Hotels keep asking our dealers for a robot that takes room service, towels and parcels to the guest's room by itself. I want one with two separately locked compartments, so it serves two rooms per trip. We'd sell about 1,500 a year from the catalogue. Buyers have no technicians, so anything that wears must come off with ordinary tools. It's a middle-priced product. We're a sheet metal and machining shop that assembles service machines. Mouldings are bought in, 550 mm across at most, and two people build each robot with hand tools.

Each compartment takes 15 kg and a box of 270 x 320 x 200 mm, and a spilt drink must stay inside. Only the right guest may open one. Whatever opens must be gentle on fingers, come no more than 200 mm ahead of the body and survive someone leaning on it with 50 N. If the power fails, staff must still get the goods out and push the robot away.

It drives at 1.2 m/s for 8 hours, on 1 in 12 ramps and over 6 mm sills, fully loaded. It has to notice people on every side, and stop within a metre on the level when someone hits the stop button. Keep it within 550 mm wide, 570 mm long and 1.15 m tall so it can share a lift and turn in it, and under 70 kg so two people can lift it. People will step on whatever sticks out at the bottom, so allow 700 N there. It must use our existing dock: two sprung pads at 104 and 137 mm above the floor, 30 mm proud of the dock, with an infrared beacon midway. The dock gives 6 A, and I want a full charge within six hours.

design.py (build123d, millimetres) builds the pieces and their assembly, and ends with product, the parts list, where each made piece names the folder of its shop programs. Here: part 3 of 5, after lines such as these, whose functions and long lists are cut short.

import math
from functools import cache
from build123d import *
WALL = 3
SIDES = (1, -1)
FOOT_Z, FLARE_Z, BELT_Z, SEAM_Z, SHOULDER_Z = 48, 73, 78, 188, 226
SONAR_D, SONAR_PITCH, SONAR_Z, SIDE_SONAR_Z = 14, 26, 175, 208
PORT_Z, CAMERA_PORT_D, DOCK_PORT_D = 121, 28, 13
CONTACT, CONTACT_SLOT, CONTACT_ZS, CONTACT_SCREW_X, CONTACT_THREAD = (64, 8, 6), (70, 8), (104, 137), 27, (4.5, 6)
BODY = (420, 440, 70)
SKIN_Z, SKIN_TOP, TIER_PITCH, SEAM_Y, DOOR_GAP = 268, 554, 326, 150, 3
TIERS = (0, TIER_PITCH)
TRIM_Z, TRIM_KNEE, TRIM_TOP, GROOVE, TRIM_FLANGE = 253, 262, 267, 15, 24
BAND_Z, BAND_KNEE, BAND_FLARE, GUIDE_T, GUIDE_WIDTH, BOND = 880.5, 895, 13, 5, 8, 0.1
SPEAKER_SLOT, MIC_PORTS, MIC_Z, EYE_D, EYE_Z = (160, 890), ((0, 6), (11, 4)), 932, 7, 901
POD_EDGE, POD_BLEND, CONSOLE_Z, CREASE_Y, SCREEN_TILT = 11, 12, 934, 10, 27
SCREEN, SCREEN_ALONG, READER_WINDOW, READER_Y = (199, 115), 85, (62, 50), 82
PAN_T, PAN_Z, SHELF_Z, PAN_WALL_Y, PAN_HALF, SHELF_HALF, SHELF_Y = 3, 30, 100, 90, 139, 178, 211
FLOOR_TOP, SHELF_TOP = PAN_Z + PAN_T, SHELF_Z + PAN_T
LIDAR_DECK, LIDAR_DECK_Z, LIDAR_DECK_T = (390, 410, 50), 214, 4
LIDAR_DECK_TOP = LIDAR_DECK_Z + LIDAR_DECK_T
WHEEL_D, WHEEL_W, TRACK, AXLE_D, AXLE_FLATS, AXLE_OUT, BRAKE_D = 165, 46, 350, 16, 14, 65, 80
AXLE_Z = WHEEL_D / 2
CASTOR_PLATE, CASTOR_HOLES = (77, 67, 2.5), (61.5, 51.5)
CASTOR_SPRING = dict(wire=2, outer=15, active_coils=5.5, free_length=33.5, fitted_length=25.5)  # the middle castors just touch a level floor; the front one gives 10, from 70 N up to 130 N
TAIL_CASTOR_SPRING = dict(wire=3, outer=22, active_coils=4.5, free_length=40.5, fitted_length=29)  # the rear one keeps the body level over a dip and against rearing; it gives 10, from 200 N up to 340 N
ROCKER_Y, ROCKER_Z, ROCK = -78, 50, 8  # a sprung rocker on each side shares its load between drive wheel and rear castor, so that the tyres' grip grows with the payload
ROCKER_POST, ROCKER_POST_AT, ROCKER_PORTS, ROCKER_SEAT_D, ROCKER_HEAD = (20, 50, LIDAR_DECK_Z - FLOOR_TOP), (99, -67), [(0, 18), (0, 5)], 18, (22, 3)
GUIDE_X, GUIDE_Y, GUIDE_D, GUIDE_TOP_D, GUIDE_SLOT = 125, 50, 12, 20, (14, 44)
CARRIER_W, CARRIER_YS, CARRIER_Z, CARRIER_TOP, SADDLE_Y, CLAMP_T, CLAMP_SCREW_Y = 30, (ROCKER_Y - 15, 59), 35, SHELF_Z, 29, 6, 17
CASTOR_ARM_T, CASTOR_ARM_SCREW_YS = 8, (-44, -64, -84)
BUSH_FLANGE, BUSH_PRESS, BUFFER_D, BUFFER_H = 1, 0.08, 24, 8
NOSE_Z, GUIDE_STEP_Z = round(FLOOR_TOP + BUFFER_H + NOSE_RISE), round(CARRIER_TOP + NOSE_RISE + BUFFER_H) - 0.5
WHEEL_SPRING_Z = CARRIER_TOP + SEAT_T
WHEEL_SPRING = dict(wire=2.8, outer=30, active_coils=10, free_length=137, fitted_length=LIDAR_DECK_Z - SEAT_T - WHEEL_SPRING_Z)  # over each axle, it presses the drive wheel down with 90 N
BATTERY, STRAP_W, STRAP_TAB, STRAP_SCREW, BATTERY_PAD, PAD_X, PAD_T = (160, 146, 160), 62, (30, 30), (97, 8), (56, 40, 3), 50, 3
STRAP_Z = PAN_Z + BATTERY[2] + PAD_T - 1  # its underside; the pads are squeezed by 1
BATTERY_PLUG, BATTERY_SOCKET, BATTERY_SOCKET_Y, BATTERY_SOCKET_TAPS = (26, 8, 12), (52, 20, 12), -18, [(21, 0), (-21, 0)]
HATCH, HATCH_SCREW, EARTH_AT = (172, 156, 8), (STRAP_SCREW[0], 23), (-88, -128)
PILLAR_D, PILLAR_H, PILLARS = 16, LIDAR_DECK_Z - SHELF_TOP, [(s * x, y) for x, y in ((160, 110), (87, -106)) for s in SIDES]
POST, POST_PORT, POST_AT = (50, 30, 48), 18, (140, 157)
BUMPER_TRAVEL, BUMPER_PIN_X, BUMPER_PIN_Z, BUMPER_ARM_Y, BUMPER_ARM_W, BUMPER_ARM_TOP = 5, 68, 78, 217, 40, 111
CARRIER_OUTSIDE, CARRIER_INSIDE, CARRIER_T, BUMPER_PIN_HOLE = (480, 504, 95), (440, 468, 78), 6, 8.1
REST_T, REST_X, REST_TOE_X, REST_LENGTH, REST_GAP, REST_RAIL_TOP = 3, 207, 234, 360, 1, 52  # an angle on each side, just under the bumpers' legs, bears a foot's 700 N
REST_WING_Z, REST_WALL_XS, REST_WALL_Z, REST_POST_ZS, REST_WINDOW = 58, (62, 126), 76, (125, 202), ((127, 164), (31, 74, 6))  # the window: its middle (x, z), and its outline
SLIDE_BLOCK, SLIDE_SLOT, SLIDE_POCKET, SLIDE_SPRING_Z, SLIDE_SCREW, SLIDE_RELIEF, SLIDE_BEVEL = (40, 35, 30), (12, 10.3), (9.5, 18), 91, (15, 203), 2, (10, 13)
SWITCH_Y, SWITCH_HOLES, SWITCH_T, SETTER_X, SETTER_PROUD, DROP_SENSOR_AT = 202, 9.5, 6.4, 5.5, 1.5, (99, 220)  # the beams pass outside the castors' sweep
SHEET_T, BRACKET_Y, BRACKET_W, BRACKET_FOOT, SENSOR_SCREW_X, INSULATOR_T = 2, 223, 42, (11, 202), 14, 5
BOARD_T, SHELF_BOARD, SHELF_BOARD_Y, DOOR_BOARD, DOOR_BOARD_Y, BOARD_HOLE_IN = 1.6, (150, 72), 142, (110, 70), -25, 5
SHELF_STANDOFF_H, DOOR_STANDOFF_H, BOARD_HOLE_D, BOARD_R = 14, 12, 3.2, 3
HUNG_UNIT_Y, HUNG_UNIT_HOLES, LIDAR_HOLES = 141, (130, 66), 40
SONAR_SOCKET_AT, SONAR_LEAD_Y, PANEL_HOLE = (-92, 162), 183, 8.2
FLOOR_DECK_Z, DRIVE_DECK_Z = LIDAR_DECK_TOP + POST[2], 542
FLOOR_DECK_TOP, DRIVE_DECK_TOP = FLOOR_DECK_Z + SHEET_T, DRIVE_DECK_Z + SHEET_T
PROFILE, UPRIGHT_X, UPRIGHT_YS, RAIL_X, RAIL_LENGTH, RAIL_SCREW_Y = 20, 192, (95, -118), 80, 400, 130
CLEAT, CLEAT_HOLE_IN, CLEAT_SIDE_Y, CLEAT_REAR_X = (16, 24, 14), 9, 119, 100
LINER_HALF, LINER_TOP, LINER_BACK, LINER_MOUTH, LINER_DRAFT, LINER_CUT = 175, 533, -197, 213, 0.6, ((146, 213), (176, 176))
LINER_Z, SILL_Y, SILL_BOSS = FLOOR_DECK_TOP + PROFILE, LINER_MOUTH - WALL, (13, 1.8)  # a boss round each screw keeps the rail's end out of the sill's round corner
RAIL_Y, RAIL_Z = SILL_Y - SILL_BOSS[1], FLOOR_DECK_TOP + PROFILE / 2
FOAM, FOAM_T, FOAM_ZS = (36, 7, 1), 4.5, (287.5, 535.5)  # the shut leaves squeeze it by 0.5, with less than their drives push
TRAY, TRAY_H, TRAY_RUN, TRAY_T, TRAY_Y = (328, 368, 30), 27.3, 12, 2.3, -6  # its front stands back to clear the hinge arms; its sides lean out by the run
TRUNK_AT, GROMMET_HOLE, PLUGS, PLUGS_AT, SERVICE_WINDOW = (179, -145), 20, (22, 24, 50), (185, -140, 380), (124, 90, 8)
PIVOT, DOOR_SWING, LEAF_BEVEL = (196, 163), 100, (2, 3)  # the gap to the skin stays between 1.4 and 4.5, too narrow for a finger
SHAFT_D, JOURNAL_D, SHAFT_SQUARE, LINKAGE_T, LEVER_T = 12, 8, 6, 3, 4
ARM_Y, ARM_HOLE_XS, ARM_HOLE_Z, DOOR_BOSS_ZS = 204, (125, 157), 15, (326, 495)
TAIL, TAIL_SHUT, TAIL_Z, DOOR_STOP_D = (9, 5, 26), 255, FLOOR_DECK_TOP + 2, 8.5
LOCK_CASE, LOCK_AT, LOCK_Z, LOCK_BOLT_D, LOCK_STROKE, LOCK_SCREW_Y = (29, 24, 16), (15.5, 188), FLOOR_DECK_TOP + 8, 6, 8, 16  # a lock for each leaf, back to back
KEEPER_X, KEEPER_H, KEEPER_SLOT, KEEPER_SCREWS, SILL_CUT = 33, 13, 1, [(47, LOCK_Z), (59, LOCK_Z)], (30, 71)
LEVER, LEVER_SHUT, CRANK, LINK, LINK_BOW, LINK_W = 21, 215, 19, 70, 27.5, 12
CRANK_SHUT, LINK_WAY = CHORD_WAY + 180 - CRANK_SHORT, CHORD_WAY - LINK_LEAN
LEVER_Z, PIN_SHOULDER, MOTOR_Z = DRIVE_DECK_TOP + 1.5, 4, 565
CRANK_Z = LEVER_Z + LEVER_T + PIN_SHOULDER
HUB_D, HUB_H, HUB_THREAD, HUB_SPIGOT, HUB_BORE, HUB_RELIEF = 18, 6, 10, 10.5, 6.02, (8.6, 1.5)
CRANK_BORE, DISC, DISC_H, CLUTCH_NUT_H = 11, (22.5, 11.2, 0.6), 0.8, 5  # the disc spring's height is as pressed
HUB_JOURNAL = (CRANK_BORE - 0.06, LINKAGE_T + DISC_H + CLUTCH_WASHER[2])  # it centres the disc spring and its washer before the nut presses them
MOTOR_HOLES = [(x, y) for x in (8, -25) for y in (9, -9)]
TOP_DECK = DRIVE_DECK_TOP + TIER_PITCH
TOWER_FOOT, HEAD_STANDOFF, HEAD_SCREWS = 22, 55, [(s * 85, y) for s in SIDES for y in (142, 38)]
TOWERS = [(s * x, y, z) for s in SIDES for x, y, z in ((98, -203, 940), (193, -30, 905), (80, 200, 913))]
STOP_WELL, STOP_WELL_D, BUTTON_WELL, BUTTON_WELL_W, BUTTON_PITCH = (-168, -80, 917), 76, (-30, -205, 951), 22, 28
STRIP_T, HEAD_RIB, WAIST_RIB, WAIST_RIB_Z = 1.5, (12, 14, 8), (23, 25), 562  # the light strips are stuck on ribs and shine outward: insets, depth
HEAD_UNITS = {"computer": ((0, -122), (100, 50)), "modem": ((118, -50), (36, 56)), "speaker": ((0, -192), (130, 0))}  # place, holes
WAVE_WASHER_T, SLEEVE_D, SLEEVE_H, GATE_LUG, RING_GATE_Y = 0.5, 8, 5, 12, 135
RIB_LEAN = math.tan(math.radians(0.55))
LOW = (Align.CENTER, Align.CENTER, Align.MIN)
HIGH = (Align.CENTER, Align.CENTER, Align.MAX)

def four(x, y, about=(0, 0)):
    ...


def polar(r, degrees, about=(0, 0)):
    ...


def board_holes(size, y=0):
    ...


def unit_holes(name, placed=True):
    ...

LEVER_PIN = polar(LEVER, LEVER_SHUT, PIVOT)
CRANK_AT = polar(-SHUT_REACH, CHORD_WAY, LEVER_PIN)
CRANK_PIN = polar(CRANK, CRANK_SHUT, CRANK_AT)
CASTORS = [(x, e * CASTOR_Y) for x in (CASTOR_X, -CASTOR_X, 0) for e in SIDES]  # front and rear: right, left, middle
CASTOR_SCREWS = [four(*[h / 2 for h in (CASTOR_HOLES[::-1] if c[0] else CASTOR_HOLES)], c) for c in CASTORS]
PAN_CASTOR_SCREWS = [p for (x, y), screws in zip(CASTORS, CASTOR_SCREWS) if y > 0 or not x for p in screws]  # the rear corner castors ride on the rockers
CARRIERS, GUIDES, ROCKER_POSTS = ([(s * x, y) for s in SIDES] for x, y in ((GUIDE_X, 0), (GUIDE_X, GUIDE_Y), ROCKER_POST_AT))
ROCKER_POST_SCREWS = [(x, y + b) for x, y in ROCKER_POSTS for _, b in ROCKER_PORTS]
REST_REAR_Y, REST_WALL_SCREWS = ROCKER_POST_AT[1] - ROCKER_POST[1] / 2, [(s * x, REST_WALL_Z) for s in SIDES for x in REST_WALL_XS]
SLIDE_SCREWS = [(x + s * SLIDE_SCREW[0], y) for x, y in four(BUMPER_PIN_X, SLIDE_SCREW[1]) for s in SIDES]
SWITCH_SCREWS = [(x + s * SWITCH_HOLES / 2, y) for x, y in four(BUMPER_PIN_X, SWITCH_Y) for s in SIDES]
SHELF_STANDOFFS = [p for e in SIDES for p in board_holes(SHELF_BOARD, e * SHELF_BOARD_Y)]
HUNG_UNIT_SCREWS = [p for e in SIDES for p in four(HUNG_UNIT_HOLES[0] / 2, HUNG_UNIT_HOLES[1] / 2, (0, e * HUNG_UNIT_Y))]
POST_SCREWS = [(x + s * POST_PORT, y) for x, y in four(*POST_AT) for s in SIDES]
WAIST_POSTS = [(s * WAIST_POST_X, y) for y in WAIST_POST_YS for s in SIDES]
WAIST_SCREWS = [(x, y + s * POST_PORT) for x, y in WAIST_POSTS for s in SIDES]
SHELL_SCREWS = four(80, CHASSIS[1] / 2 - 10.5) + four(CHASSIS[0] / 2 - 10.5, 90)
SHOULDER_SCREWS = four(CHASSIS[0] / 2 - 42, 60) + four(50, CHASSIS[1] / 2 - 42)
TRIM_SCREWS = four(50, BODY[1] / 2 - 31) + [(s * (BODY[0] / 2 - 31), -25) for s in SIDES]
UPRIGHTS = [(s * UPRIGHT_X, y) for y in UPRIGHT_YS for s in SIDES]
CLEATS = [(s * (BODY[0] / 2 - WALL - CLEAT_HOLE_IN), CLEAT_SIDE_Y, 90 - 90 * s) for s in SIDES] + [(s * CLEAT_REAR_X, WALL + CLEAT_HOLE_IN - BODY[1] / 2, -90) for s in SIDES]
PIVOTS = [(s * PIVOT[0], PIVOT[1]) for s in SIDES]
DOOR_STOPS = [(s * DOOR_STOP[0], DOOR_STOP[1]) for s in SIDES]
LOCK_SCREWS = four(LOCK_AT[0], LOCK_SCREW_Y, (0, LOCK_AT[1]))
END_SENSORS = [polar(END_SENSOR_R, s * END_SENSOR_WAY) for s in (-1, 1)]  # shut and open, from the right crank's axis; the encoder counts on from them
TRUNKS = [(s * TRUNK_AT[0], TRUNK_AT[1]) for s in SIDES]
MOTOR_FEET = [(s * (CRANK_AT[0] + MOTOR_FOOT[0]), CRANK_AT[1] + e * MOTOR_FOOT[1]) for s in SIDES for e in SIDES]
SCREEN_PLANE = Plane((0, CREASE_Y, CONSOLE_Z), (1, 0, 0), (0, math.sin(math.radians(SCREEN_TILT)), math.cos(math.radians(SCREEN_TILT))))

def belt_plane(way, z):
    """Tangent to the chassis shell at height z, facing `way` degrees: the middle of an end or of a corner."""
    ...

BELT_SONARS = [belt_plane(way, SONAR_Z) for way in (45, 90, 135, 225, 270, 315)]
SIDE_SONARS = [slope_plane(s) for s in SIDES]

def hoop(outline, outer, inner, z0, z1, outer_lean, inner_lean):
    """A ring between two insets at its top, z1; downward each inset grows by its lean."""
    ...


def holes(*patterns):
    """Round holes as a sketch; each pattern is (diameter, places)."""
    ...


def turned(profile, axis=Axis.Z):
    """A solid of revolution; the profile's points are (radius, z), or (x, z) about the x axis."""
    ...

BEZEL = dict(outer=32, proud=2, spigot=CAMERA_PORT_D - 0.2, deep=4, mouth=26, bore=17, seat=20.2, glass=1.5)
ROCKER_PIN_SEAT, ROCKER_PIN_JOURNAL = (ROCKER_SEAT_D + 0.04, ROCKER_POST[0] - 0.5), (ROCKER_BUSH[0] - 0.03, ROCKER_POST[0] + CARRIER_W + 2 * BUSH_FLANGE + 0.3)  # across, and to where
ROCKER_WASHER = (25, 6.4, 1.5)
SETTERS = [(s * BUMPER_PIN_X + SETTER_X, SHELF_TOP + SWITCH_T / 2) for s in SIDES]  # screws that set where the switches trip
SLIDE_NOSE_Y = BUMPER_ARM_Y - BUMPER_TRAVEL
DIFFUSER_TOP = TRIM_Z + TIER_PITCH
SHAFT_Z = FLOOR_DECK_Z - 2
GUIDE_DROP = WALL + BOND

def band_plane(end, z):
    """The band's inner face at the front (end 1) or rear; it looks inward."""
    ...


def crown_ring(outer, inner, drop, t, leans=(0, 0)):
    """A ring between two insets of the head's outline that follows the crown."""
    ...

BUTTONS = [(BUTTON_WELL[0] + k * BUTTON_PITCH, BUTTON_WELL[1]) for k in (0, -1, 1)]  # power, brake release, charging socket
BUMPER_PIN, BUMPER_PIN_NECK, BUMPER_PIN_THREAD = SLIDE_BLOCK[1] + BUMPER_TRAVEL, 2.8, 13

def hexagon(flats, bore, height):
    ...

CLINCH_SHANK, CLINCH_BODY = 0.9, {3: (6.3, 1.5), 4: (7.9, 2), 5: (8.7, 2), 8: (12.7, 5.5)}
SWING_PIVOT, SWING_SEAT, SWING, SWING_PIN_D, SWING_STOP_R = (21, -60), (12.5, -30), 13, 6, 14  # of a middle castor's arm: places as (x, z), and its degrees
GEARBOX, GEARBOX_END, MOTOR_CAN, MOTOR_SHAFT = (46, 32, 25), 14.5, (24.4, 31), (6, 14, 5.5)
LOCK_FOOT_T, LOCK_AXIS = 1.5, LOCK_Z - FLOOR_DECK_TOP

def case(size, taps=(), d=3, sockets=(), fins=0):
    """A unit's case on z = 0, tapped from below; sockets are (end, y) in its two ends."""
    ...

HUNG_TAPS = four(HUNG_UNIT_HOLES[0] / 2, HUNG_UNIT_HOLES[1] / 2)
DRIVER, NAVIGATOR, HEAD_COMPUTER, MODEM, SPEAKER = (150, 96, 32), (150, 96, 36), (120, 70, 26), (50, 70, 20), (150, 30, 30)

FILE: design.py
def make_speaker():
    with BuildPart() as speaker:
        add(case(SPEAKER, unit_holes("speaker", False)))
        with BuildSketch(Plane.XZ.offset(SPEAKER[1] / 2)):
            with Locations(*[(s * 30, SPEAKER[2] / 2) for s in SIDES]):
                SlotOverall(54, 22)
        extrude(amount=-3, taper=45, mode=Mode.SUBTRACT)
    return speaker.part


LIDAR_TAPS, LIDAR_BASE, LIDAR_H = four(LIDAR_HOLES / 2, LIDAR_HOLES / 2), 17, 33


def make_lidar_base():
    with BuildPart() as base:
        add(turned([(0, 0), (38, 0), (38, LIDAR_BASE - 3), (36, LIDAR_BASE), (0, LIDAR_BASE)]))
        extrude(holes((3, LIDAR_TAPS)), amount=8, mode=Mode.SUBTRACT)
    return base.part


def make_lidar_window():
    return turned([(0, LIDAR_BASE), (35, LIDAR_BASE), (34, LIDAR_H - 2), (32, LIDAR_H), (0, LIDAR_H)])


SENSOR_TAPS = [(s * SENSOR_SCREW_X, 0) for s in SIDES]
DEPTH_CAMERA, DOCK_RECEIVER, SONAR_CASE, SONAR_NECK = (64, 24, 26), (40, 18, 12), (46, 18, 10), 6


def nosed(size, nose):
    """A sensor's case behind its bracket, with a round nose through it."""
    with BuildPart() as sensor:
        add(case(size, SENSOR_TAPS))
        Cylinder(DOCK_PORT_D / 2 - 0.5, nose, align=HIGH)
    return sensor.part


def make_depth_camera():
    return nosed(DEPTH_CAMERA, 5)


def make_dock_receiver():
    return nosed(DOCK_RECEIVER, 14.5)


def make_sonar():
    """Two transducers in rubber sleeves; z = 0 is the cover's outer face."""
    r = (SONAR_D - BOND) / 2
    with BuildPart() as sonar:
        with Locations((0, 0, -SONAR_NECK - SONAR_CASE[2])):
            add(case(SONAR_CASE))
        with GridLocations(SONAR_PITCH, 0, 2, 1):
            add(turned([(0, -SONAR_NECK), (r, -SONAR_NECK), (r, -0.9), (r - 0.4, -0.5), (r - 1.2, -0.5), (r - 3, -3), (0, -3)]))
    return sonar.part


def make_drop_sensor():
    """It looks down; its collar seats on z = 0."""
    return turned([(0, -22), (4, -22), (4, 0), (6, 0), (6, 12), (3, 15), (0, 15)])


SONAR_PLUG, SONAR_SOCKET_TAIL = (10, 7), 12  # where the lead leaves the plug, (y, z)


def make_sonar_socket():
    """A panel socket, its collar on z = 0, with the angled plug of the cover's lead in it."""
    with BuildPart() as socket:
        add(turned([(0, -SONAR_SOCKET_TAIL), (4, -SONAR_SOCKET_TAIL), (4, 0), (6, 0), (6, 2), (5, 2), (5, 11), (0, 11)]))
        with Locations(Location((0, 0, SONAR_PLUG[1]), (-90, 0, 0))):
            Cylinder(3, SONAR_PLUG[0], align=LOW)
    return socket.part


END_SENSOR_TIP, END_SENSOR_H = CRANK_Z + LINKAGE_T + 1 - MOTOR_Z, 10


def make_end_sensor():
    with BuildPart() as sensor:
        add(turned([(0, END_SENSOR_TIP), (2.5, END_SENSOR_TIP), (2.5, END_SENSOR_H), (0, END_SENSOR_H)]))
        add(hexagon(7, 4, 3))
    return sensor.part


SWITCH_HINGE = (-8.6, 7.6)


def make_switch_case():
    with BuildPart() as switch:
        with BuildSketch():
            with Locations((0, 2.2)):
                Rectangle(19.8, 10.2)
            add(holes((2.35, [(s * SWITCH_HOLES / 2, 0) for s in SIDES])), mode=Mode.SUBTRACT)
        extrude(amount=SWITCH_T)
        with Locations((*SWITCH_HINGE, SWITCH_T / 2)):
            Cylinder(0.65, 3.8, mode=Mode.SUBTRACT)
        with Locations(*[(x, -6.1, SWITCH_T / 2) for x in (-8, 0.8, 8)]):
            Box(0.5, 6.4, 3.2)
    return switch.part


def make_switch_lever():
    with BuildPart() as lever:
        with Locations(Location((*SWITCH_HINGE, SWITCH_T / 2), (0, 0, 12.5))):
            Cylinder(0.6, 3.6)
            Box(16, 0.3, 3.6, align=(Align.MIN, Align.CENTER, Align.CENTER))
    return lever.part


def make_stop_body():
    return turned([(0, -9.5), (8, -9.5), (8, 0), (10, 0), (10, 4), (9, 5), (6.7, 5), (6.7, 0), (0, 0)])


def make_stop_head():
    with BuildPart() as head:
        add(turned([(0, 4.2), (6.55, 4.2), (6.55, 13), (15, 13), (15, 27), (0, 27)]))
        fillet(head.edges().group_by(Axis.Z)[-1], 7)
    return head.part


def make_stop_nut():
    with BuildPart() as nut:
        with Locations((0, 0, -4)):
            Cylinder(10, 4)
            with PolarLocations(10, 12):
                Cylinder(1, 4, mode=Mode.SUBTRACT)
        Hole(8)
    return nut.part


def make_stop_contacts():
    with BuildPart() as contacts:
        with BuildSketch(Plane.XY.offset(-9.5)):
            RectangleRounded(20, 20, 2)
        extrude(amount=-18.5)
        with Locations((0, 0, -31)):
            with GridLocations(8.8, 13.3, 2, 2):
                Box(2.8, 0.5, 6)
    return contacts.part


def make_push_button():
    with BuildPart() as button:
        add(turned([(0, -26), (7, -26), (7, -15), (8, -15), (8, 0), (9, 0), (9, 1.2), (8, 2), (6.3, 2), (6.3, 1.5), (6, 1.5), (6, 2.3), (0, 2.3)]))
        with Locations((-4, 0, -29.5), (0, 0, -29.5), (4, 0, -29.5)):
            Box(0.5, 2.8, 7)
    return button.part


CHARGE_SOCKET_TAIL = 16


def make_charge_socket():
    """Its collar seats on z = 0; the charger's keyed plug goes over its two sunk pins."""
    with BuildPart() as socket:
        add(turned([(0, -CHARGE_SOCKET_TAIL), (6, -CHARGE_SOCKET_TAIL), (6, -10), (8, -10), (8, 0), (9.5, 0), (9.5, 1.5), (8, 1.5), (8, 6), (6.5, 6), (6.5, -6), (0, -6)]))
        with Locations((0, 0, -6)):
            with GridLocations(6, 0, 2, 1):
                Cylinder(1.25, 8, align=LOW)
        with Locations((0, 6, -6)):
            Box(2, 2, 11, align=LOW)
    return socket.part


SCREEN_DEPTH, READER_DEPTH = 10, 36


def make_screen():
    """Its glass is flush with z = 0; the frame is taped behind the console."""
    with BuildPart() as screen:
        with BuildSketch():
            RectangleRounded(*SCREEN, 1.5)
        extrude(amount=-WALL)
        with BuildSketch(Plane.XY.offset(-WALL)):
            RectangleRounded(SCREEN[0] + 11, SCREEN[1] + 11, 6)
        extrude(amount=-SCREEN_DEPTH)
    return screen.part


def make_code_reader():
    w, l = READER_WINDOW
    with BuildPart() as reader:
        with Locations((0, 0, -READER_DEPTH)):
            add(case((w + 14, l + 14, READER_DEPTH)))
        with BuildSketch():
            RectangleRounded(w - 8, l - 8, 12)
        extrude(amount=-14, taper=35, mode=Mode.SUBTRACT)
    return reader.part


MICROPHONE, EYE, ANTENNA = (40, 16, 5), (16, 9, 7), (50, 14, 1)


def make_eye():
    with BuildPart() as eye:
        add(case(EYE))
        Cylinder(EYE_D / 2 - 0.3, WALL - 0.4, align=HIGH)
    return eye.part


WAIST_STRIP_Z = (WAIST_RIB_Z + 1, WAIST_RIB_Z + 7)


def make_waist_strip():
    back = WAIST_RIB[0] + RIB_LEAN * (DIFFUSER_TOP - WAIST_STRIP_Z[1]) - BOND
    return hoop(BODY, back - STRIP_T, back, *WAIST_STRIP_Z, RIB_LEAN, RIB_LEAN)


def make_head_strip():
    return crown_ring(HEAD_RIB[0] - BOND - STRIP_T, HEAD_RIB[0] - BOND, GUIDE_DROP + 1.5, GUIDE_T - 0.5, (RIB_LEAN, RIB_LEAN))


# ---------------------------------------------------------------- where the copies stand

def up(points, z):
    return [Pos(p[0], p[1], z) for p in points]


def down(points, z):
    return [Pos(p[0], p[1], z) * Rot(180, 0, 0) for p in points]


def along_y(points, way):
    """With the piece's z axis to +y (way 1) or -y."""
    return [Pos(*p) * Rot(-90 * way, 0, 0) for p in points]


def sides(x, y, z, way=1):
    """On the right and on the left, with the piece's z axis outward (way 1) or inward."""
    return [Pos(s * x, y, z) * Rot(0, 90 * s * way, 0) for s in SIDES]


def ends(*places):
    """At the front, and turned round at the rear."""
    return [Rot(0, 0, turn) * p for turn in (0, 180) for p in places]


def tiers(places):
    return [Pos(0, 0, z) * p for z in TIERS for p in places]


def doors(at, z, way=0, then=(Pos(),), flipped=None):
    """For the four doors: lower right, lower left, upper right, upper left. A flat piece that is `flipped` thick lies upside down on the left."""
    right = Pos(*at, z) * Rot(0, 0, way)
    left = Pos(-at[0], at[1], z) * (Rot(0, 0, 180 - way) if flipped is None else Pos(0, 0, flipped) * Rot(0, 180, 0) * Rot(0, 0, way))
    return tiers([side * p for side in (right, left) for p in then])


HERE = [Pos()]
CASTOR_POSES = [180, 0, 180, 0, -90, 90]
FORKS = [Pos(*c, SHELF_Z) * Rot(0, 0, a) for c, a in zip(CASTORS, CASTOR_POSES)]
CORNER_FORKS, MIDDLE_FORKS = FORKS[:4], FORKS[4:]
MIDDLE_CASTORS = [("Sprung castor", "Castor spring", CASTOR_SPRING), ("Tail castor", "Tail castor spring", TAIL_CASTOR_SPRING)]  # front and rear
ROCKER_PIN_X = ROCKER_POST_AT[0] - ROCKER_POST[0] / 2
ROCKER_END_X = ROCKER_PIN_X + ROCKER_PIN_JOURNAL[1]
WHEELS = ends(Pos(TRACK / 2, 0, AXLE_Z))
PINS = [s * BUMPER_PIN_X for s in SIDES]
SWITCHES = ends(*[Pos(x, SWITCH_Y, SHELF_TOP) for x in PINS])
CLAMP_Z, SHELF_BOARD_Z, DOOR_BOARD_Z = AXLE_Z - AXLE_FLATS / 2 - CLAMP_T, SHELF_Z + SHELF_STANDOFF_H, DRIVE_DECK_Z + DOOR_STANDOFF_H
CONTACT_Y, HUB_Z = -BRACKET_Y - INSULATOR_T, CRANK_Z + LINKAGE_T
BEZEL_PLACE = belt_plane(90, PORT_Z).location
MOTORS = doors(CRANK_AT, MOTOR_Z, then=[Rot(180, 0, 0)])
TRIM_SEATS, DIFFUSER_SEATS = down(TRIM_SCREWS, TRIM_Z), down(TRIM_SCREWS, DIFFUSER_TOP - WALL)
RAIL_SEATS, LEVER_TOP, WASHER_T = tiers(down(four(RAIL_X, RAIL_SCREW_Y), FLOOR_DECK_Z)), LEVER_Z + LEVER_T, 0.8
SOCKET_SEAT, LOCKS, SETTER_LENGTH = Pos(0, BATTERY_SOCKET_Y, STRAP_Z), doors(LOCK_AT, FLOOR_DECK_TOP), 12
SLEEVES = tiers(along_y([(s * RAIL_X, RAIL_Y, RAIL_Z) for s in SIDES], 1))
STOP = [Pos(*STOP_WELL)]
PLACES = {
    "Base pan": HERE, "Castor plate": [fork * Rot(0, 0, 90) for fork in CORNER_FORKS], "Castor fork": CORNER_FORKS, "Castor wheel": CORNER_FORKS,
    **{name: [fork * place] for fork, (castor, spring, _) in zip(MIDDLE_FORKS, MIDDLE_CASTORS) for name, place in (
        (f"{castor} plate", Rot(0, 0, 90)), (f"{castor} fork", Pos()), (f"{castor} arm", Pos()), (f"{castor} wheel", Pos()), (spring, Pos(SWING_SEAT[0], 0, SWING_SEAT[1]) * Rot(0, 90, 0)))},
    "Castor screw": down(sum(CASTOR_SCREWS, []), SHELF_Z - CASTOR_PLATE[2]), "Castor nut": up(PAN_CASTOR_SCREWS, SHELF_TOP),
    "Earth stud": up([EARTH_AT], SHELF_Z), "Earth nut": up([EARTH_AT], SHELF_TOP),
    "Hub motor stator": WHEELS, "Hub motor rotor": WHEELS, "Tyre": WHEELS,
    "Wheel carrier": up(CARRIERS, 0), "Axle clamp": up(CARRIERS, CLAMP_Z),
    "Clamp screw": down([(x, s * CLAMP_SCREW_Y) for x, _ in CARRIERS for s in SIDES], CLAMP_Z),
    "Castor arm": [Pos(0, 0, CARRIER_TOP), Pos(0, 0, CARRIER_TOP + CASTOR_ARM_T) * Rot(0, 180, 0)],
    "Castor arm screw": up([(x, y) for x, _ in CARRIERS for y in CASTOR_ARM_SCREW_YS], CARRIER_TOP + CASTOR_ARM_T),
    "Rocker post": up(ROCKER_POSTS, FLOOR_TOP), "Rocker post screw": down(ROCKER_POST_SCREWS, PAN_Z),
    "Rocker pin": sides(ROCKER_PIN_X, ROCKER_Y, ROCKER_Z), "Rocker washer": sides(ROCKER_END_X, ROCKER_Y, ROCKER_Z), "Rocker screw": sides(ROCKER_END_X + ROCKER_WASHER[2], ROCKER_Y, ROCKER_Z),
    "Inner rocker bush": sides(GUIDE_X - CARRIER_W / 2, ROCKER_Y, ROCKER_Z, -1), "Outer rocker bush": sides(GUIDE_X + CARRIER_W / 2, ROCKER_Y, ROCKER_Z), "Guide post": up(GUIDES, FLOOR_TOP),
    "Droop buffer": up(GUIDES, FLOOR_TOP), "Bump buffer": up(GUIDES, GUIDE_STEP_Z - BUFFER_H), "Guide post screw": down(GUIDES, PAN_Z),
    "Lower spring seat": up(CARRIERS, CARRIER_TOP), "Wheel spring": up(CARRIERS, WHEEL_SPRING_Z), "Upper spring seat": down(CARRIERS, LIDAR_DECK_Z),
    "Battery": up([(0, 0)], PAN_Z), "Battery pad": [Pos(s * PAD_X, 0, STRAP_Z - PAD_T) * Rot(0, 0, 90) for s in SIDES], "Battery strap": up([(0, 0)], FLOOR_TOP),
    "Strap screw": down(four(*STRAP_SCREW), PAN_Z), "Strap nut": up(four(*STRAP_SCREW), FLOOR_TOP + SHEET_T),
    "Battery socket": [SOCKET_SEAT * Pos(0, 0, SHEET_T)], "Battery socket screw": [SOCKET_SEAT * p for p in down(BATTERY_SOCKET_TAPS, 0)],
    "Battery hatch": up([(0, 0)], PAN_Z - SHEET_T), "Hatch screw": down(four(*HATCH_SCREW), PAN_Z - SHEET_T), "Hatch nut": up(four(*HATCH_SCREW), FLOOR_TOP + SHEET_T),
    "Bumper": ends(Pos()), "Bumper carrier": ends(Pos()), "Bumper guide": ends(*[Pos(x, SLIDE_NOSE_Y, SHELF_Z) for x in PINS]), "Bumper guide screw": up(SLIDE_SCREWS, SHELF_TOP),
    "Right bumper rest": HERE, "Left bumper rest": HERE, "Rest nut": along_y([(x, PAN_WALL_Y - PAN_T, z) for x, z in REST_WALL_SCREWS], -1),
    "Rest front screw": along_y([(x, PAN_WALL_Y + REST_T, z) for x, z in REST_WALL_SCREWS], 1), "Rest rear screw": along_y([(x, REST_REAR_Y - REST_T, z) for x, _ in ROCKER_POSTS for z in REST_POST_ZS], -1),
    "Bumper pin": ends(*along_y([(x, BUMPER_ARM_Y, BUMPER_PIN_Z) for x in PINS], -1)), "Bumper pin nut": ends(*along_y([(x, BUMPER_ARM_Y + CARRIER_T, BUMPER_PIN_Z) for x in PINS], 1)),
    "Bumper spring": ends(*along_y([(x, BUMPER_ARM_Y, SLIDE_SPRING_Z) for x in PINS], -1)),
    "Switch setting screw": ends(*along_y([(x, BUMPER_ARM_Y - SETTER_PROUD + SETTER_LENGTH, z) for x, z in SETTERS], 1)), "Setting screw nut": ends(*along_y([(x, BUMPER_ARM_Y + CARRIER_T, z) for x, z in SETTERS], 1)),
    "Bumper switch": SWITCHES, "Bumper switch lever": SWITCHES, "Switch screw": up(SWITCH_SCREWS, SHELF_TOP + SWITCH_T),
    "Drop sensor": up(four(*DROP_SENSOR_AT), SHELF_TOP), "Drop sensor nut": down(four(*DROP_SENSOR_AT), SHELF_Z),
    "Sensor bracket": ends(Pos()), "Sensor bracket screw": up(four(*BRACKET_FOOT), SHELF_TOP + SHEET_T), "Sensor bracket nut": down(four(*BRACKET_FOOT), SHELF_Z),
    "Depth camera": along_y([(0, BRACKET_Y - SHEET_T, PORT_Z)], -1), "Camera screw": along_y([(x, BRACKET_Y, PORT_Z) for x, _ in SENSOR_TAPS], 1),
    "Dock receiver": along_y([(0, SHEET_T - BRACKET_Y, PORT_Z)], 1), "Contact plate": along_y([(0, -BRACKET_Y, PORT_Z)], -1), "Contact plate screw": along_y([(x, CONTACT_Y, PORT_Z) for x, _ in SENSOR_TAPS], -1),
    "Charging contact": [Pos(0, CONTACT_Y, z) for z in CONTACT_ZS], "Contact screw": along_y([(s * CONTACT_SCREW_X, -BRACKET_Y, z) for z in CONTACT_ZS for s in SIDES], 1),
    "Shelf standoff": up(SHELF_STANDOFFS, SHELF_Z), "Base board": up([(0, SHELF_BOARD_Y)], SHELF_BOARD_Z), "Power board": up([(0, -SHELF_BOARD_Y)], SHELF_BOARD_Z),
    "Shelf board screw": up(SHELF_STANDOFFS, SHELF_BOARD_Z + BOARD_T),
    "Deck pillar": up(PILLARS, SHELF_TOP), "Pillar screw": down(PILLARS, SHELF_Z),
    "Lidar deck": up([(0, 0)], LIDAR_DECK_Z), "Lidar deck screw": up(GUIDES + ROCKER_POST_SCREWS + PILLARS, LIDAR_DECK_TOP),
    "Sonar socket": up([SONAR_SOCKET_AT], LIDAR_DECK_TOP), "Sonar socket nut": down([SONAR_SOCKET_AT], LIDAR_DECK_Z),
    "Wheel driver": down([(0, -HUNG_UNIT_Y)], LIDAR_DECK_Z), "Navigation computer": down([(0, HUNG_UNIT_Y)], LIDAR_DECK_Z), "Unit screw": up(HUNG_UNIT_SCREWS, LIDAR_DECK_TOP),
    "Lidar": up([(0, 0)], LIDAR_DECK_TOP), "Lidar window": up([(0, 0)], LIDAR_DECK_TOP), "Lidar screw": down(LIDAR_TAPS, LIDAR_DECK_Z),
    "Body post": up(four(*POST_AT), LIDAR_DECK_TOP) + [p * Rot(0, 0, 90) for p in up(WAIST_POSTS, DRIVE_DECK_TOP)],
    "Post foot screw": down(POST_SCREWS, LIDAR_DECK_Z) + down(WAIST_SCREWS, DRIVE_DECK_Z), "Post head screw": up(POST_SCREWS, FLOOR_DECK_TOP) + up(WAIST_SCREWS, FLOOR_DECK_TOP + TIER_PITCH),
    "Chassis shell": HERE, "Chassis shoulder": HERE, "Shell screw": down(SHELL_SCREWS, SEAM_Z - WALL),
    "Shoulder washer": up(SHOULDER_SCREWS, LIDAR_DECK_TOP + WALL), "Shoulder screw": up(SHOULDER_SCREWS, LIDAR_DECK_TOP + WALL + WAVE_WASHER_T),
    "Ultrasonic sensor": [p.offset(-1.0 if k % 3 != 1 else 0).location for k, p in enumerate(BELT_SONARS)] + [p.location for p in SIDE_SONARS],
    "Camera bezel": [BEZEL_PLACE], "Camera window": [BEZEL_PLACE * Pos(0, 0, -BEZEL["deep"])],
    "Floor deck": tiers(up([(0, 0)], FLOOR_DECK_Z)), "Drive deck": tiers(up([(0, 0)], DRIVE_DECK_Z)), "Tier trim": tiers(HERE), "Waist diffuser": HERE, "Waist LED strip": HERE,
    "Trim washer": TRIM_SEATS + DIFFUSER_SEATS, "Trim screw": [seat * Pos(0, 0, WAVE_WASHER_T) for seat in TRIM_SEATS], "Diffuser screw": [seat * Pos(0, 0, WAVE_WASHER_T) for seat in DIFFUSER_SEATS],
    "Trim nut": tiers(up(TRIM_SCREWS, FLOOR_DECK_TOP)), "Harness plugs": tiers(up([(s * PLUGS_AT[0], PLUGS_AT[1]) for s in SIDES], PLUGS_AT[2])),
    "Door lock": LOCKS, "Door lock bolt": LOCKS[::2], "Left lock bolt": LOCKS[1::2], "Door lock screw": tiers(up(LOCK_SCREWS, FLOOR_DECK_TOP + LOCK_FOOT_T)), "Door lock nut": tiers(down(LOCK_SCREWS, FLOOR_DECK_Z)),
    "Door keeper": doors((0, 0), 0, flipped=2 * LOCK_Z), "Keeper screw": tiers(along_y([(s * x, ARM_Y - LINKAGE_T, z) for s in SIDES for x, z in KEEPER_SCREWS], -1)),
    "Stop tail": doors(PIVOT, TAIL_Z, TAIL_SHUT), "Door stop screw": tiers(up(DOOR_STOPS, FLOOR_DECK_TOP)), "Door stop nut": tiers(down(DOOR_STOPS, FLOOR_DECK_Z)),
    "Upright": tiers(up(UPRIGHTS, FLOOR_DECK_TOP)), "Upright foot screw": tiers(down(UPRIGHTS, FLOOR_DECK_Z)), "Upright head screw": tiers(up(UPRIGHTS, DRIVE_DECK_TOP)),
    "Floor rail": tiers(along_y([(s * RAIL_X, RAIL_Y, RAIL_Z) for s in SIDES], -1)), "Slot nut": tiers(up(four(RAIL_X, RAIL_SCREW_Y), FLOOR_DECK_TOP)),
    "Rail washer": RAIL_SEATS, "Rail screw": [seat * Pos(0, 0, WASHER_T) for seat in RAIL_SEATS],
    "Skin": tiers(HERE), "Skin cleat": tiers([Pos(x, y, z) * Rot(0, 0, a) for z in (FLOOR_DECK_TOP, DRIVE_DECK_Z - CLEAT[2]) for x, y, a in CLEATS]),
    "Lower cleat screw": tiers(down(CLEATS, FLOOR_DECK_Z)), "Upper cleat screw": tiers(up(CLEATS, DRIVE_DECK_TOP)),
    "Bay liner": tiers(HERE), "Liner sleeve": SLEEVES, "Liner screw": [sleeve * Pos(0, 0, SLEEVE_H) for sleeve in SLEEVES],
    "Foam strip": tiers(along_y([(0, LINER_MOUTH, z) for z in FOAM_ZS], 1)),
    "Spill tray": tiers(up([(0, TRAY_Y)], LINER_Z + WALL)), "Window plug": tiers(up([(0, DOOR_BOARD_Y)], FLOOR_DECK_TOP)),
    "Grommet": up(TRUNKS, DRIVE_DECK_Z) + up(TRUNKS, FLOOR_DECK_Z + TIER_PITCH) + up(TRUNKS, DRIVE_DECK_Z + TIER_PITCH),
    "Lower hinge bush": tiers(up(PIVOTS, FLOOR_DECK_TOP)), "Upper hinge bush": tiers(up(PIVOTS, DRIVE_DECK_TOP)),
    "Right door leaf": tiers(HERE), "Left door leaf": tiers(HERE), "Hinge shaft": doors(PIVOT, SHAFT_Z, LEVER_SHUT),
    "Hinge arm": tiers([Pos(s * PIVOT[0], PIVOT[1], z - s * ARM_HOLE_Z) * Rot(0, 90 - 90 * s, 0) for s in SIDES for z in DOOR_BOSS_ZS]),
    "Leaf screw": tiers(along_y([(s * x, ARM_Y - LINKAGE_T, z) for s in SIDES for z in DOOR_BOSS_ZS for x in ARM_HOLE_XS], -1)),
    "Door lever": doors(PIVOT, LEVER_Z, LEVER_SHUT), "Lever washer": doors(PIVOT, LEVER_TOP), "Lever screw": doors(PIVOT, LEVER_TOP + WASHER_T),
    "Door link": doors(CRANK_PIN, LEVER_TOP + (PIN_SHOULDER - LINKAGE_T) / 2, LINK_WAY, flipped=LINKAGE_T),

    "Lever pin": doors(LEVER_PIN, CRANK_Z), "Crank pin": doors(CRANK_PIN, CRANK_Z - PIN_SHOULDER, then=[Rot(180, 0, 0)]),
    "Door crank": doors(CRANK_AT, CRANK_Z, CRANK_SHUT), "Clutch hub": doors(CRANK_AT, HUB_Z), "Clutch spring": doors(CRANK_AT, CRANK_Z - DISC_H),
    "Clutch washer": doors(CRANK_AT, HUB_Z - HUB_JOURNAL[1]), "Clutch nut": doors(CRANK_AT, HUB_Z - HUB_JOURNAL[1] - CLUTCH_NUT_H),
    "Hub set screw": doors(CRANK_AT, HUB_Z + HUB_H / 2, then=[Pos(MOTOR_SHAFT[2] - MOTOR_SHAFT[0] / 2 + 5, 0) * Rot(0, 90, 0)]),
    "Door motor": MOTORS, "Door motor shaft": MOTORS, "Motor screw": doors(CRANK_AT, MOTOR_Z - SHEET_T, then=down(MOTOR_HOLES, 0)),
    "Motor bracket": doors(CRANK_AT, DRIVE_DECK_TOP), "Motor bracket screw": tiers(up(MOTOR_FEET, DRIVE_DECK_TOP + SHEET_T)), "Motor bracket nut": tiers(down(MOTOR_FEET, DRIVE_DECK_Z)),
    "Door end sensor": tiers(up([(s * (CRANK_AT[0] + x), CRANK_AT[1] + y) for s in SIDES for x, y in END_SENSORS], MOTOR_Z)),
    "Door board standoff": tiers(up(board_holes(DOOR_BOARD, DOOR_BOARD_Y), DRIVE_DECK_Z)), "Door board": tiers(up([(0, DOOR_BOARD_Y)], DOOR_BOARD_Z)),
    "Door board screw": tiers(up(board_holes(DOOR_BOARD, DOOR_BOARD_Y), DOOR_BOARD_Z + BOARD_T)),
    "Head computer": up([HEAD_UNITS["computer"][0]], TOP_DECK), "Modem": up([HEAD_UNITS["modem"][0]], TOP_DECK), "Speaker": up([HEAD_UNITS["speaker"][0]], TOP_DECK),
    "Head unit screw": down([p for name in HEAD_UNITS for p in unit_holes(name)], TOP_DECK - SHEET_T),
    "Head standoff": up(HEAD_SCREWS, TOP_DECK), "Standoff screw": down(HEAD_SCREWS, TOP_DECK - SHEET_T),
    "Cap washer": up(HEAD_SCREWS, TOP_DECK + HEAD_STANDOFF + WALL), "Cap screw": up(HEAD_SCREWS, TOP_DECK + HEAD_STANDOFF + WALL + WAVE_WASHER_T),
    "Head band": HERE, "Head light guide": HERE, "Head LED strip": HERE, "Top cap": HERE, "Band screw": [p for t in TOWERS for p in down([t], t[2] - WALL)],
    "Microphone array": [band_plane(-1, MIC_Z - 2).location], "Face camera": [band_plane(1, EYE_Z).location], "Antenna": [band_plane(-1, MIC_Z - 17).location * Pos(-50, 0)],
    "Stop button": STOP, "Stop button head": STOP, "Stop button contacts": STOP, "Stop button nut": up([STOP_WELL], STOP_WELL[2] + 2 - WALL),
    "Power button": up(BUTTONS[:1], BUTTON_WELL[2]), "Release button": up(BUTTONS[1:2], BUTTON_WELL[2]), "Charging socket": up(BUTTONS[2:], BUTTON_WELL[2]),
    "Button nut": down(BUTTONS, BUTTON_WELL[2] - WALL),
    "Console": HERE, "Touch screen": [SCREEN_PLANE.location * Pos(0, -SCREEN_ALONG)], "Code reader": up([(0, READER_Y)], CONSOLE_Z - WALL), "Reader window": up([(0, READER_Y)], CONSOLE_Z - WALL),
}


def placed(name, piece):
    return [place * piece for place in PLACES[name]]


def copies(names, share=0, of=1):
    """The names of the copies of these pieces; or of one of `of` equal shares (a side, a tier, a door)."""
    counts = [(name, len(PLACES[name]) // of) for name in names.split(", ")]
    return [f"{name}-{share * n + k + 1}" for name, n in counts for k in range(n)]


def point(place, *local):
    return list((place * Pos(*local or (0, 0, 0))).position)


# ---------------------------------------------------------------- the list of pieces

BLUE, DARK, LIGHT = "#8497cb paint", "#26272a plastic", "#bdf6fb plastic"
STEEL, STRONG_STEEL, COLD_ROLLED, ALUMINIUM, EXTRUDED = "mild steel S235", "structural steel S355", "steel DC01", "aluminium 6061-T6", "aluminium 6063-T6"
SCREWS = {
    "ISO7380 M3x12": "Contact plate screw",
    "ISO7380 M3x6": "Battery socket screw, Camera screw, Shelf board screw, Door lock screw, Lever screw, Motor screw, Door board screw, Head unit screw",
    "ISO7380 M3x8": "Contact screw, Lidar screw",
    "ISO7380 M4x10": "Hatch screw, Unit screw, Standoff screw, Cap screw",
    "ISO7380 M4x20": "Trim screw",
    "ISO7380 M4x25": "Diffuser screw",
    "ISO7380 M4x8": "Strap screw, Sensor bracket screw, Shoulder screw, Rail screw, Motor bracket screw",
    "ISO7380 M6x16": "Rocker screw, Rocker post screw, Rest rear screw, Guide post screw, Pillar screw, Lidar deck screw, Post foot screw, Post head screw, Upright foot screw, Upright head screw, Liner screw",
    "ISO7380 M6x20": "Clamp screw, Castor arm screw",
    "ISO7380 M8x12": "Castor screw, Rest front screw",
    "TAPPING 3.5x13": "Bumper guide screw, Shell screw, Lower cleat screw, Upper cleat screw, Leaf screw, Keeper screw, Band screw",
}


def made(folder, material, finish, **more):
    return {"folder": folder, "material": material, "finish": finish, **more}


def bought(name, grams, finish="black plastic", material="ABS", **more):
    return {"bought": name, "grams": grams, "finish": finish, "material": material, **more}


def thread(d, z0, z1, places=((0, 0),), male=False, pitch=None):
    pitch = pitch or {3: 0.5, 4: 0.7, 5: 0.8, 8: 1.25}[d]
    return [{"male": male, "d": d, "pitch": pitch, "from": [*p, z0], "to": [*p, z1]} for p in places]


CASTOR = "swivel castor, top plate 77 x 67, 75 x 25 polyurethane, trail 25, 75 kg"
SPRUNG_CASTORS = "spring-loaded swivel castor, top plate 77 x 67, 75 x 25 polyurethane, trail 25, 75 kg, gives 10 mm from {} N; its spring: wire {wire}, outer {outer}, {active_coils} active coils, free length {free_length}, ends closed and ground"
SPRUNG_CASTOR, TAIL_CASTOR = SPRUNG_CASTORS.format(70, **CASTOR_SPRING), SPRUNG_CASTORS.format(200, **TAIL_CASTOR_SPRING)
HUB_MOTOR = "brushless servo hub motor 6.5 inch, 24 V 150 W, 5 N m, 12 N m peak, with Hall sensors, 4096-count encoder and a spring-applied brake of 6 N m, 24 V 8 W"
DOOR_MOTOR = "worm gear motor 24 V 10 rpm, 1 N m, 46 x 32, shaft 6 mm, with encoder and suppression capacitors"
DOOR_LOCK = "solenoid bolt 24 V 8 W, locked without power, bolt 6, stroke 8, bevelled for a right or left leaf, with a switch that reports the thrown bolt and a pin for release by key"
MICROSWITCH = "hinge-lever microswitch, changeover 5 A, case 20 x 10 x 6.4, solder tags"
LIDAR = "2D lidar scanner 905 nm, 25 m, 360 degrees, USB 5 V 2 W"
STOP_BUTTON = "emergency stop button 16 mm, 30 mm head, twist release, 2 NC"
ROCKER_BUSH_UNIT = bought("flanged plain bush 16 x 18 x 12, flange 24, steel-backed PTFE, ISO 3547; its bore is 16 once pressed in", 6.5, "steel", "steel")
HINGE_BUSH_UNIT = bought("flanged plain bush 8 x 10 x 5.5, flange 15, plastic; its bore is 8 E10 once pressed in", 0.37, "dark grey plastic", "PA6")
LINK_PIN_UNIT = bought("shoulder screw 4 x 4, M3, 12.9", 1.4, "blackened steel", "steel", threads=thread(3, -PIN_SHOULDER, -PIN_SHOULDER - LINKAGE_T, male=True))
PANEL_NUT = bought("thin panel nut M8x1, hexagon 13, 4 thick, brass", 3, "nickel", "brass", threads=thread(8, 0, 4, pitch=1))
CLINCH_M8 = bought("self-clinching nut M8", 3.5, "zinc steel", "steel", threads=thread(8, -CLINCH_SHANK, CLINCH_BODY[8][1]))
BUTTON_THREAD = thread(16, 0, -15, male=True, pitch=1)
PIECES = {
    "Base pan": made("base_pan", STEEL, "black paint"),
    "Wheel carrier": made("wheel_carrier", ALUMINIUM, "aluminium"),
    "Axle clamp": made("axle_clamp", STEEL, "zinc steel"),
    "Castor arm": made("castor_arm", STEEL, "black paint"),
    "Rocker post": made("rocker_post", ALUMINIUM, "aluminium"),
    "Rocker pin": made("rocker_pin", "steel C45", "ground steel"),
    "Guide post": made("guide_post", ALUMINIUM, "aluminium"),
    "Droop buffer": made("buffer", "rubber NR", "black rubber"),
    "Bump buffer": made("buffer", "rubber NR", "black rubber"),
    "Wheel spring": made("wheel_spring", "spring steel", "zinc steel"),
    "Lower spring seat": made("spring_seat", "acetal (POM)", "black plastic"),
    "Upper spring seat": made("spring_seat", "acetal (POM)", "black plastic"),
    "Battery pad": made("battery_pad", "foam", "dark grey foam"),
    "Battery strap": made("battery_strap", COLD_ROLLED, "zinc steel"),
    "Battery hatch": made("battery_hatch", COLD_ROLLED, "black paint"),
    "Bumper": made("bumper", "rubber EPDM", "#3b3c3f rubber"),
    "Bumper carrier": made("bumper_carrier", STRONG_STEEL, "black paint"),
    "Right bumper rest": made("right_bumper_rest", STEEL, "black paint"),
    "Left bumper rest": made("left_bumper_rest", STEEL, "black paint"),
    "Bumper guide": made("bumper_guide", "acetal (POM)", "black plastic"),
    "Bumper spring": made("bumper_spring", "stainless steel 304", "stainless steel"),
    "Sensor bracket": made("sensor_bracket", COLD_ROLLED, "black paint"),
    "Contact plate": made("contact_plate", "acetal (POM)", "black plastic"),
    "Charging contact": made("charging_contact", "brass C360", "nickel"),
    "Base board": made("base_board", "FR4", "green"),
    "Power board": made("power_board", "FR4", "green"),
    "Deck pillar": made("deck_pillar", ALUMINIUM, "aluminium"),
    "Lidar deck": made("lidar_deck", ALUMINIUM, "black paint"),
    "Body post": made("body_post", EXTRUDED, "black paint"),
    "Chassis shell": made("chassis_shell", "ABS", BLUE),
    "Chassis shoulder": made("chassis_shoulder", "ABS", BLUE),
    "Camera bezel": made("camera_bezel", ALUMINIUM, "aluminium"),
    "Floor deck": made("floor_deck", STEEL, "black paint"),
    "Drive deck": made("drive_deck", STEEL, "black paint"),
    "Tier trim": made("tier_trim", "ABS", DARK),
    "Waist diffuser": made("waist_diffuser", "PC", LIGHT),
    "Upright": made("upright", EXTRUDED, "aluminium"),
    "Floor rail": made("floor_rail", EXTRUDED, "aluminium"),
    "Skin": made("skin", "ABS", BLUE),
    "Skin cleat": made("skin_cleat", "ABS", "grey plastic"),
    "Bay liner": made("bay_liner", "ABS", "light grey plastic"),
    "Spill tray": made("spill_tray", "ABS", "light grey plastic"),
    "Window plug": made("window_plug", "rubber EPDM", "black rubber"),
    "Foam strip": made("foam_strip", "foam", "dark grey foam"),
    "Right door leaf": made("right_door_leaf", "ABS", BLUE),
    "Left door leaf": made("left_door_leaf", "ABS", BLUE),
    "Hinge shaft": made("hinge_shaft", STEEL, "zinc steel"),
    "Hinge arm": made("hinge_arm", STEEL, "zinc steel"),
    "Stop tail": made("stop_tail", STEEL, "zinc steel"),
    "Door keeper": made("door_keeper", STEEL, "zinc steel"),
    "Door lever": made("door_lever", STEEL, "zinc steel"),
    "Door link": made("door_link", STEEL, "zinc steel"),
    "Door crank": made("door_crank", STEEL, "zinc steel"),
    "Clutch hub": made("clutch_hub", "brass C360", "brass", threads=thread(HUB_THREAD, -HUB_SPIGOT, -HUB_JOURNAL[1] - HUB_RELIEF[1], male=True, pitch=1)),
    "Motor bracket": made("motor_bracket", COLD_ROLLED, "zinc steel"),
    "Door board": made("door_board", "FR4", "green"),
    "Head band": made("head_band", "ABS", DARK),
    "Head light guide": made("head_light_guide", "acrylic", LIGHT),
    "Top cap": made("top_cap", "ABS", "white paint"),
    "Console": made("console", "ABS", DARK),
    "Reader window": made("reader_window", "acrylic", "clear"),
    **{name: {"bought": size} for size, names in SCREWS.items() for name in names.split(", ")},
    "Switch screw": {"bought": "ISO4762 M2x10"}, "Hub set screw": {"bought": "ISO4026 M3x5"}, "Door stop screw": {"bought": "ISO4762 M5x6"}, "Rail washer": {"bought": "ISO7089 M4"},
    "Switch setting screw": {"bought": f"ISO4026 M3x{SETTER_LENGTH}"}, "Setting screw nut": {"bought": "ISO4032 M3"}, "Bumper pin nut": {"bought": "ISO4032 M8"},
    "Earth stud": {"bought": "STUD M4x10"}, "Earth nut": {"bought": "ISO4032 M4"}, "Door lock nut": {"bought": "CLINCH M3"}, "Door stop nut": {"bought": "CLINCH M5"},
    **{f"{name} nut": {"bought": "CLINCH M4"} for name in ("Strap", "Hatch", "Sensor bracket", "Trim", "Motor bracket")},
    "Castor nut": CLINCH_M8, "Rest nut": CLINCH_M8,
    "Lever washer": bought("large washer 9 x 3.2 x 0.8, ISO 7093", 0.35, "zinc steel", "steel"),
    "Rocker washer": bought("mudguard washer 25 x 6.4 x 1.5", 5.4, "zinc steel", "steel"),
    **{name: {"bought": "DIN137 M4"} for name in ("Shoulder washer", "Trim washer", "Cap washer")},
    "Liner sleeve": bought("spacer sleeve 8 x 6.3 x 5, steel", 0.75, "zinc steel", "steel"),
    "Shelf standoff": {"bought": f"STANDOFF M3x{SHELF_STANDOFF_H}"}, "Door board standoff": {"bought": f"STANDOFF M3x{DOOR_STANDOFF_H}"},
    "Head standoff": bought("hexagon standoff M4 x 55, female-female, 7 across flats, brass", 14, "nickel", "brass", threads=thread(4, 0, 12) + thread(4, HEAD_STANDOFF, HEAD_STANDOFF - 12)),
    "Slot nut": bought("slot nut M4 for slot 6", 3, "zinc steel", "steel", threads=thread(4, 0.4, 5)),
    "Bumper pin": bought("shoulder screw 10 x 40, M8, ISO 7379, 12.9", 38.9, "blackened steel", "steel", threads=thread(8, -BUMPER_PIN_NECK, -BUMPER_PIN_THREAD, male=True)),
    "Lever pin": LINK_PIN_UNIT, "Crank pin": LINK_PIN_UNIT,
    "Inner rocker bush": ROCKER_BUSH_UNIT, "Outer rocker bush": ROCKER_BUSH_UNIT, "Upper hinge bush": HINGE_BUSH_UNIT, "Lower hinge bush": HINGE_BUSH_UNIT,
    "Clutch spring": bought("disc spring 22.5 x 11.2 x 0.6, DIN 2093 C, 1.4 high when free, pressed to 0.8 with 425 N", 1.4, "blackened steel", "spring steel"),
    "Clutch washer": bought("shim ring 11 x 17 x 1, DIN 988", 1, "steel", "steel"),
    "Clutch nut": bought("thin nut M10x1, hexagon 17, 5 thick, DIN 439, thread lock", 6.5, "zinc steel", "steel", threads=thread(HUB_THREAD, 0, CLUTCH_NUT_H, pitch=1)),
    "Grommet": bought("EPDM cable grommet, hole 20, bore 15, groove 2", 2, "black rubber", "rubber"),
    "Castor plate": bought(CASTOR, 153, "zinc steel", "steel"),
    "Castor fork": bought(CASTOR, 194, "blackened steel", "steel"),
    "Castor wheel": bought(CASTOR, 87, "black rubber", "rubber"),
    "Sprung castor plate": bought(SPRUNG_CASTOR, 153, "zinc steel", "steel"),
    "Sprung castor fork": bought(SPRUNG_CASTOR, 230, "blackened steel", "steel"),
    "Sprung castor arm": bought(SPRUNG_CASTOR, 105, "blackened steel", "steel"),
    "Sprung castor wheel": bought(SPRUNG_CASTOR, 87, "black rubber", "rubber"),
    "Castor spring": bought(SPRUNG_CASTOR, 7.5, "zinc steel", "spring steel"),
    "Tail castor plate": bought(TAIL_CASTOR, 153, "zinc steel", "steel"),
    "Tail castor fork": bought(TAIL_CASTOR, 244, "blackened steel", "steel"),
    "Tail castor arm": bought(TAIL_CASTOR, 115, "blackened steel", "steel"),
    "Tail castor wheel": bought(TAIL_CASTOR, 87, "black rubber", "rubber"),
    "Tail castor spring": bought(TAIL_CASTOR, 21, "zinc steel", "spring steel"),
    "Hub motor stator": bought(HUB_MOTOR, 1950, "steel", "steel"),
    "Hub motor rotor": bought(HUB_MOTOR, 1050, "black paint", "aluminium"),
    "Tyre": bought(HUB_MOTOR, 430, "black rubber", "rubber"),
    "Door motor": bought(DOOR_MOTOR, 152, "zinc alloy", "zinc alloy", threads=thread(3, 0, -5, MOTOR_HOLES)),
    "Door motor shaft": bought(DOOR_MOTOR, 8.6, "steel", "steel"),
    "Door lock": bought(DOOR_LOCK, 45, "zinc steel", "steel"),
    "Door lock bolt": bought(DOOR_LOCK, 5, "nickel", "steel"),
    "Left lock bolt": bought(DOOR_LOCK, 5, "nickel", "steel"),
    "Door end sensor": bought("inductive proximity switch M5, 24 V, NPN, 1.5 mm", 4, "nickel", "brass", threads=thread(5, 0, END_SENSOR_TIP, male=True, pitch=0.5)),
    "Battery": bought("LiFePO4 battery pack 25.6 V 25 Ah, with BMS protection, fuse, thermistor, a charge counter on CAN and a sunk handle", 6300, "#1f4f9a plastic"),
    "Battery socket": bought("blind-mate battery socket 40 A with three data pins, floating insert, with leads", 14, material="PBT", threads=thread(3, 0, 8, BATTERY_SOCKET_TAPS)),
    "Harness plugs": bought("in-line plugs, keyed and latching, one for each cable, in a self-adhesive holder", 20, material="PA6"),
    "Wheel driver": bought("two-channel servo driver for hub motors, 24 V, 2 x 15 A, CAN", 420, "black paint", "aluminium", threads=thread(4, 0, 8, HUNG_TAPS)),
    "Navigation computer": bought("fanless computer 24 V 15 W with inertial unit", 600, "aluminium", "aluminium", threads=thread(4, 0, 8, HUNG_TAPS)),
    "Head computer": bought("Android computer 24 V 8 W with audio amplifier", 240, "aluminium", "aluminium", threads=thread(3, 0, 8, unit_holes("computer", False))),
    "Modem": bought("4G and long-range radio modem, USB 5 V 2 W", 70, threads=thread(3, 0, 8, unit_holes("modem", False))),
    "Speaker": bought("boxed loudspeaker 4 ohm 15 W", 130, threads=thread(3, 0, 8, unit_holes("speaker", False))),
    "Lidar": bought(LIDAR, 150, threads=thread(3, 0, 8, LIDAR_TAPS)),
    "Lidar window": bought(LIDAR, 40, "#16080c plastic", "PC"),
    "Depth camera": bought("depth camera 0.15 to 3 m, USB 5 V 2 W", 60, threads=thread(3, 0, 8, SENSOR_TAPS)),
    "Dock receiver": bought("infrared docking receiver with filter window, 12 V", 12, threads=thread(3, 0, 8, SENSOR_TAPS)),
    "Camera window": bought("glass window 20 x 1.5, infrared-passing", 1.2, "#101014 plastic", "glass"),
    "Ultrasonic sensor": bought("ultrasonic range sensor, two transducers in rubber sleeves, 12 V, RS485", 14, "#45484f plastic"),
    "Drop sensor": bought("photoelectric drop sensor M8, 12 V, NPN", 12, "nickel", "brass", threads=thread(8, 0, -22, male=True, pitch=1)),
    "Drop sensor nut": PANEL_NUT, "Sonar socket nut": PANEL_NUT,
    "Sonar socket": bought("panel socket M8, 4 poles, with lead and angled plug", 12, "nickel", "brass", threads=thread(8, 0, -SONAR_SOCKET_TAIL, male=True, pitch=1)),
    "Bumper switch": bought(MICROSWITCH, 1.6, material="PBT"),
    "Bumper switch lever": bought(MICROSWITCH, 0.15, "stainless steel", "stainless steel 301"),
    "Waist LED strip": bought("flexible COB LED strip 24 V 4 W, cyan, 6 wide, self-adhesive", 18, LIGHT, "silicone"),
    "Head LED strip": bought("flexible COB LED strip 24 V 4 W, cyan, 4.5 wide, self-adhesive", 15, LIGHT, "silicone"),
    "Microphone array": bought("microphone array module, USB 5 V", 6),
    "Face camera": bought("camera module, USB 5 V", 3),
    "Antenna": bought("self-adhesive 4G and Wi-Fi antenna", 1, material="PET"),
    "Touch screen": bought("9 inch capacitive touch screen, 12 V 4 W, with mounting tape", 380, "#33353a plastic", "glass"),
    "Code reader": bought("QR code reader module, USB 5 V 1 W, with mounting tape", 70, "white plastic"),
    "Stop button": bought(STOP_BUTTON, 5, "yellow plastic", "PA6", threads=thread(16, -0.5, -9.5, male=True, pitch=1)),
    "Stop button head": bought(STOP_BUTTON, 6, "red plastic", "PA6"),
    "Stop button contacts": bought(STOP_BUTTON, 5, "grey plastic", "PA6"),
    "Stop button nut": bought(STOP_BUTTON, 1.5, "grey plastic", "PA6", threads=thread(16, -2, -6, pitch=1)),
    "Power button": bought("panel push button 16 mm, latching, flush, 3 A", 16, "stainless steel", "stainless steel 304", threads=BUTTON_THREAD),
    "Release button": bought("panel push button 16 mm, momentary, flush, 3 A", 16, "stainless steel", "stainless steel 304", threads=BUTTON_THREAD),
    "Charging socket": bought("panel socket GX16, 2 poles, 7 A, for a lead charger of 29.2 V 3 A", 10, "nickel", "zinc alloy", threads=thread(16, 0, -10, male=True, pitch=1)),
    "Button nut": bought("thin panel nut M16x1, hexagon 18, 3 thick, brass", 2.4, "nickel", "brass", threads=thread(16, 0, 3, pitch=1)),
}

# ---------------------------------------------------------------- what moves

HANDS, ENDS, BAYS = ("right", "left"), ("front", "rear"), ("lower", "upper")
DOORS = [f"{bay} {hand}" for bay in BAYS for hand in HANDS]
LEAVES = [f"{hand.title()} door leaf-{tier}" for tier in (1, 2) for hand in HANDS]
BOLTS = [f"{bolt}-{tier}" for tier in (1, 2) for bolt in ("Door lock bolt", "Left lock bolt")]
X, Y, Z, NX, NY, NZ = [1, 0, 0], [0, 1, 0], [0, 0, 1], [-1, 0, 0], [0, -1, 0], [0, 0, -1]
BODIES, JOINTS, STOPS, LOOPS, SPRINGS, FOLLOWERS, DRIVES = {"frame": ["Base pan-1"]}, [], [], [], [], [], []


def joint(name, kind, on, members, at, axis, **more):
    """A joint, and the body of the same name that it moves."""
    BODIES[name] = members
    JOINTS.append({"name": name, "type": kind, "on": on, "moves": name, "at": list(at), "axis": axis, **more})


for k, hand in enumerate(HANDS):
    rocker, wheel = f"{hand} suspension", f"{hand} wheel"
    members = copies("Wheel carrier, Axle clamp, Clamp screw, Inner rocker bush, Outer rocker bush, Castor arm, Castor arm screw, Lower spring seat, Hub motor stator", k, 2)
    joint(rocker, "hinge", "frame", members + copies("Castor plate", 2 * k + 1, 4) + copies("Castor screw", 2 * k + 1, len(CASTORS)), (SIDES[k] * GUIDE_X, ROCKER_Y, ROCKER_Z), X,
          range=[-ROCK, ROCK], holds_by="load")  # the floor sets it, under drive wheel and rear castor
    joint(wheel, "hinge", rocker, copies("Hub motor rotor, Tyre", k, 2), point(WHEELS[k]), NX)
    STOPS += [{"joint": rocker, "at": s * ROCK, "between": [f"Wheel carrier-{k + 1}", f"{buffer} buffer-{k + 1}"]} for s, buffer in ((1, "Bump"), (-1, "Droop"))]
    spring = PLACES["Wheel spring"][k]
    SPRINGS.append({"copy": f"Wheel spring-{k + 1}", "from": [rocker, point(spring)], "to": ["frame", point(spring, 0, 0, WHEEL_SPRING["fitted_length"])]})
    DRIVES.append({"joint": wheel, "by": copies("Hub motor stator, Hub motor rotor", k, 2), "rated": 5, "peak": 12, "speed": 834, "brake": True})
CASTOR_AXES = [[round(v) for v in polar(1, pose + 90)] + [0] for pose in CASTOR_POSES]
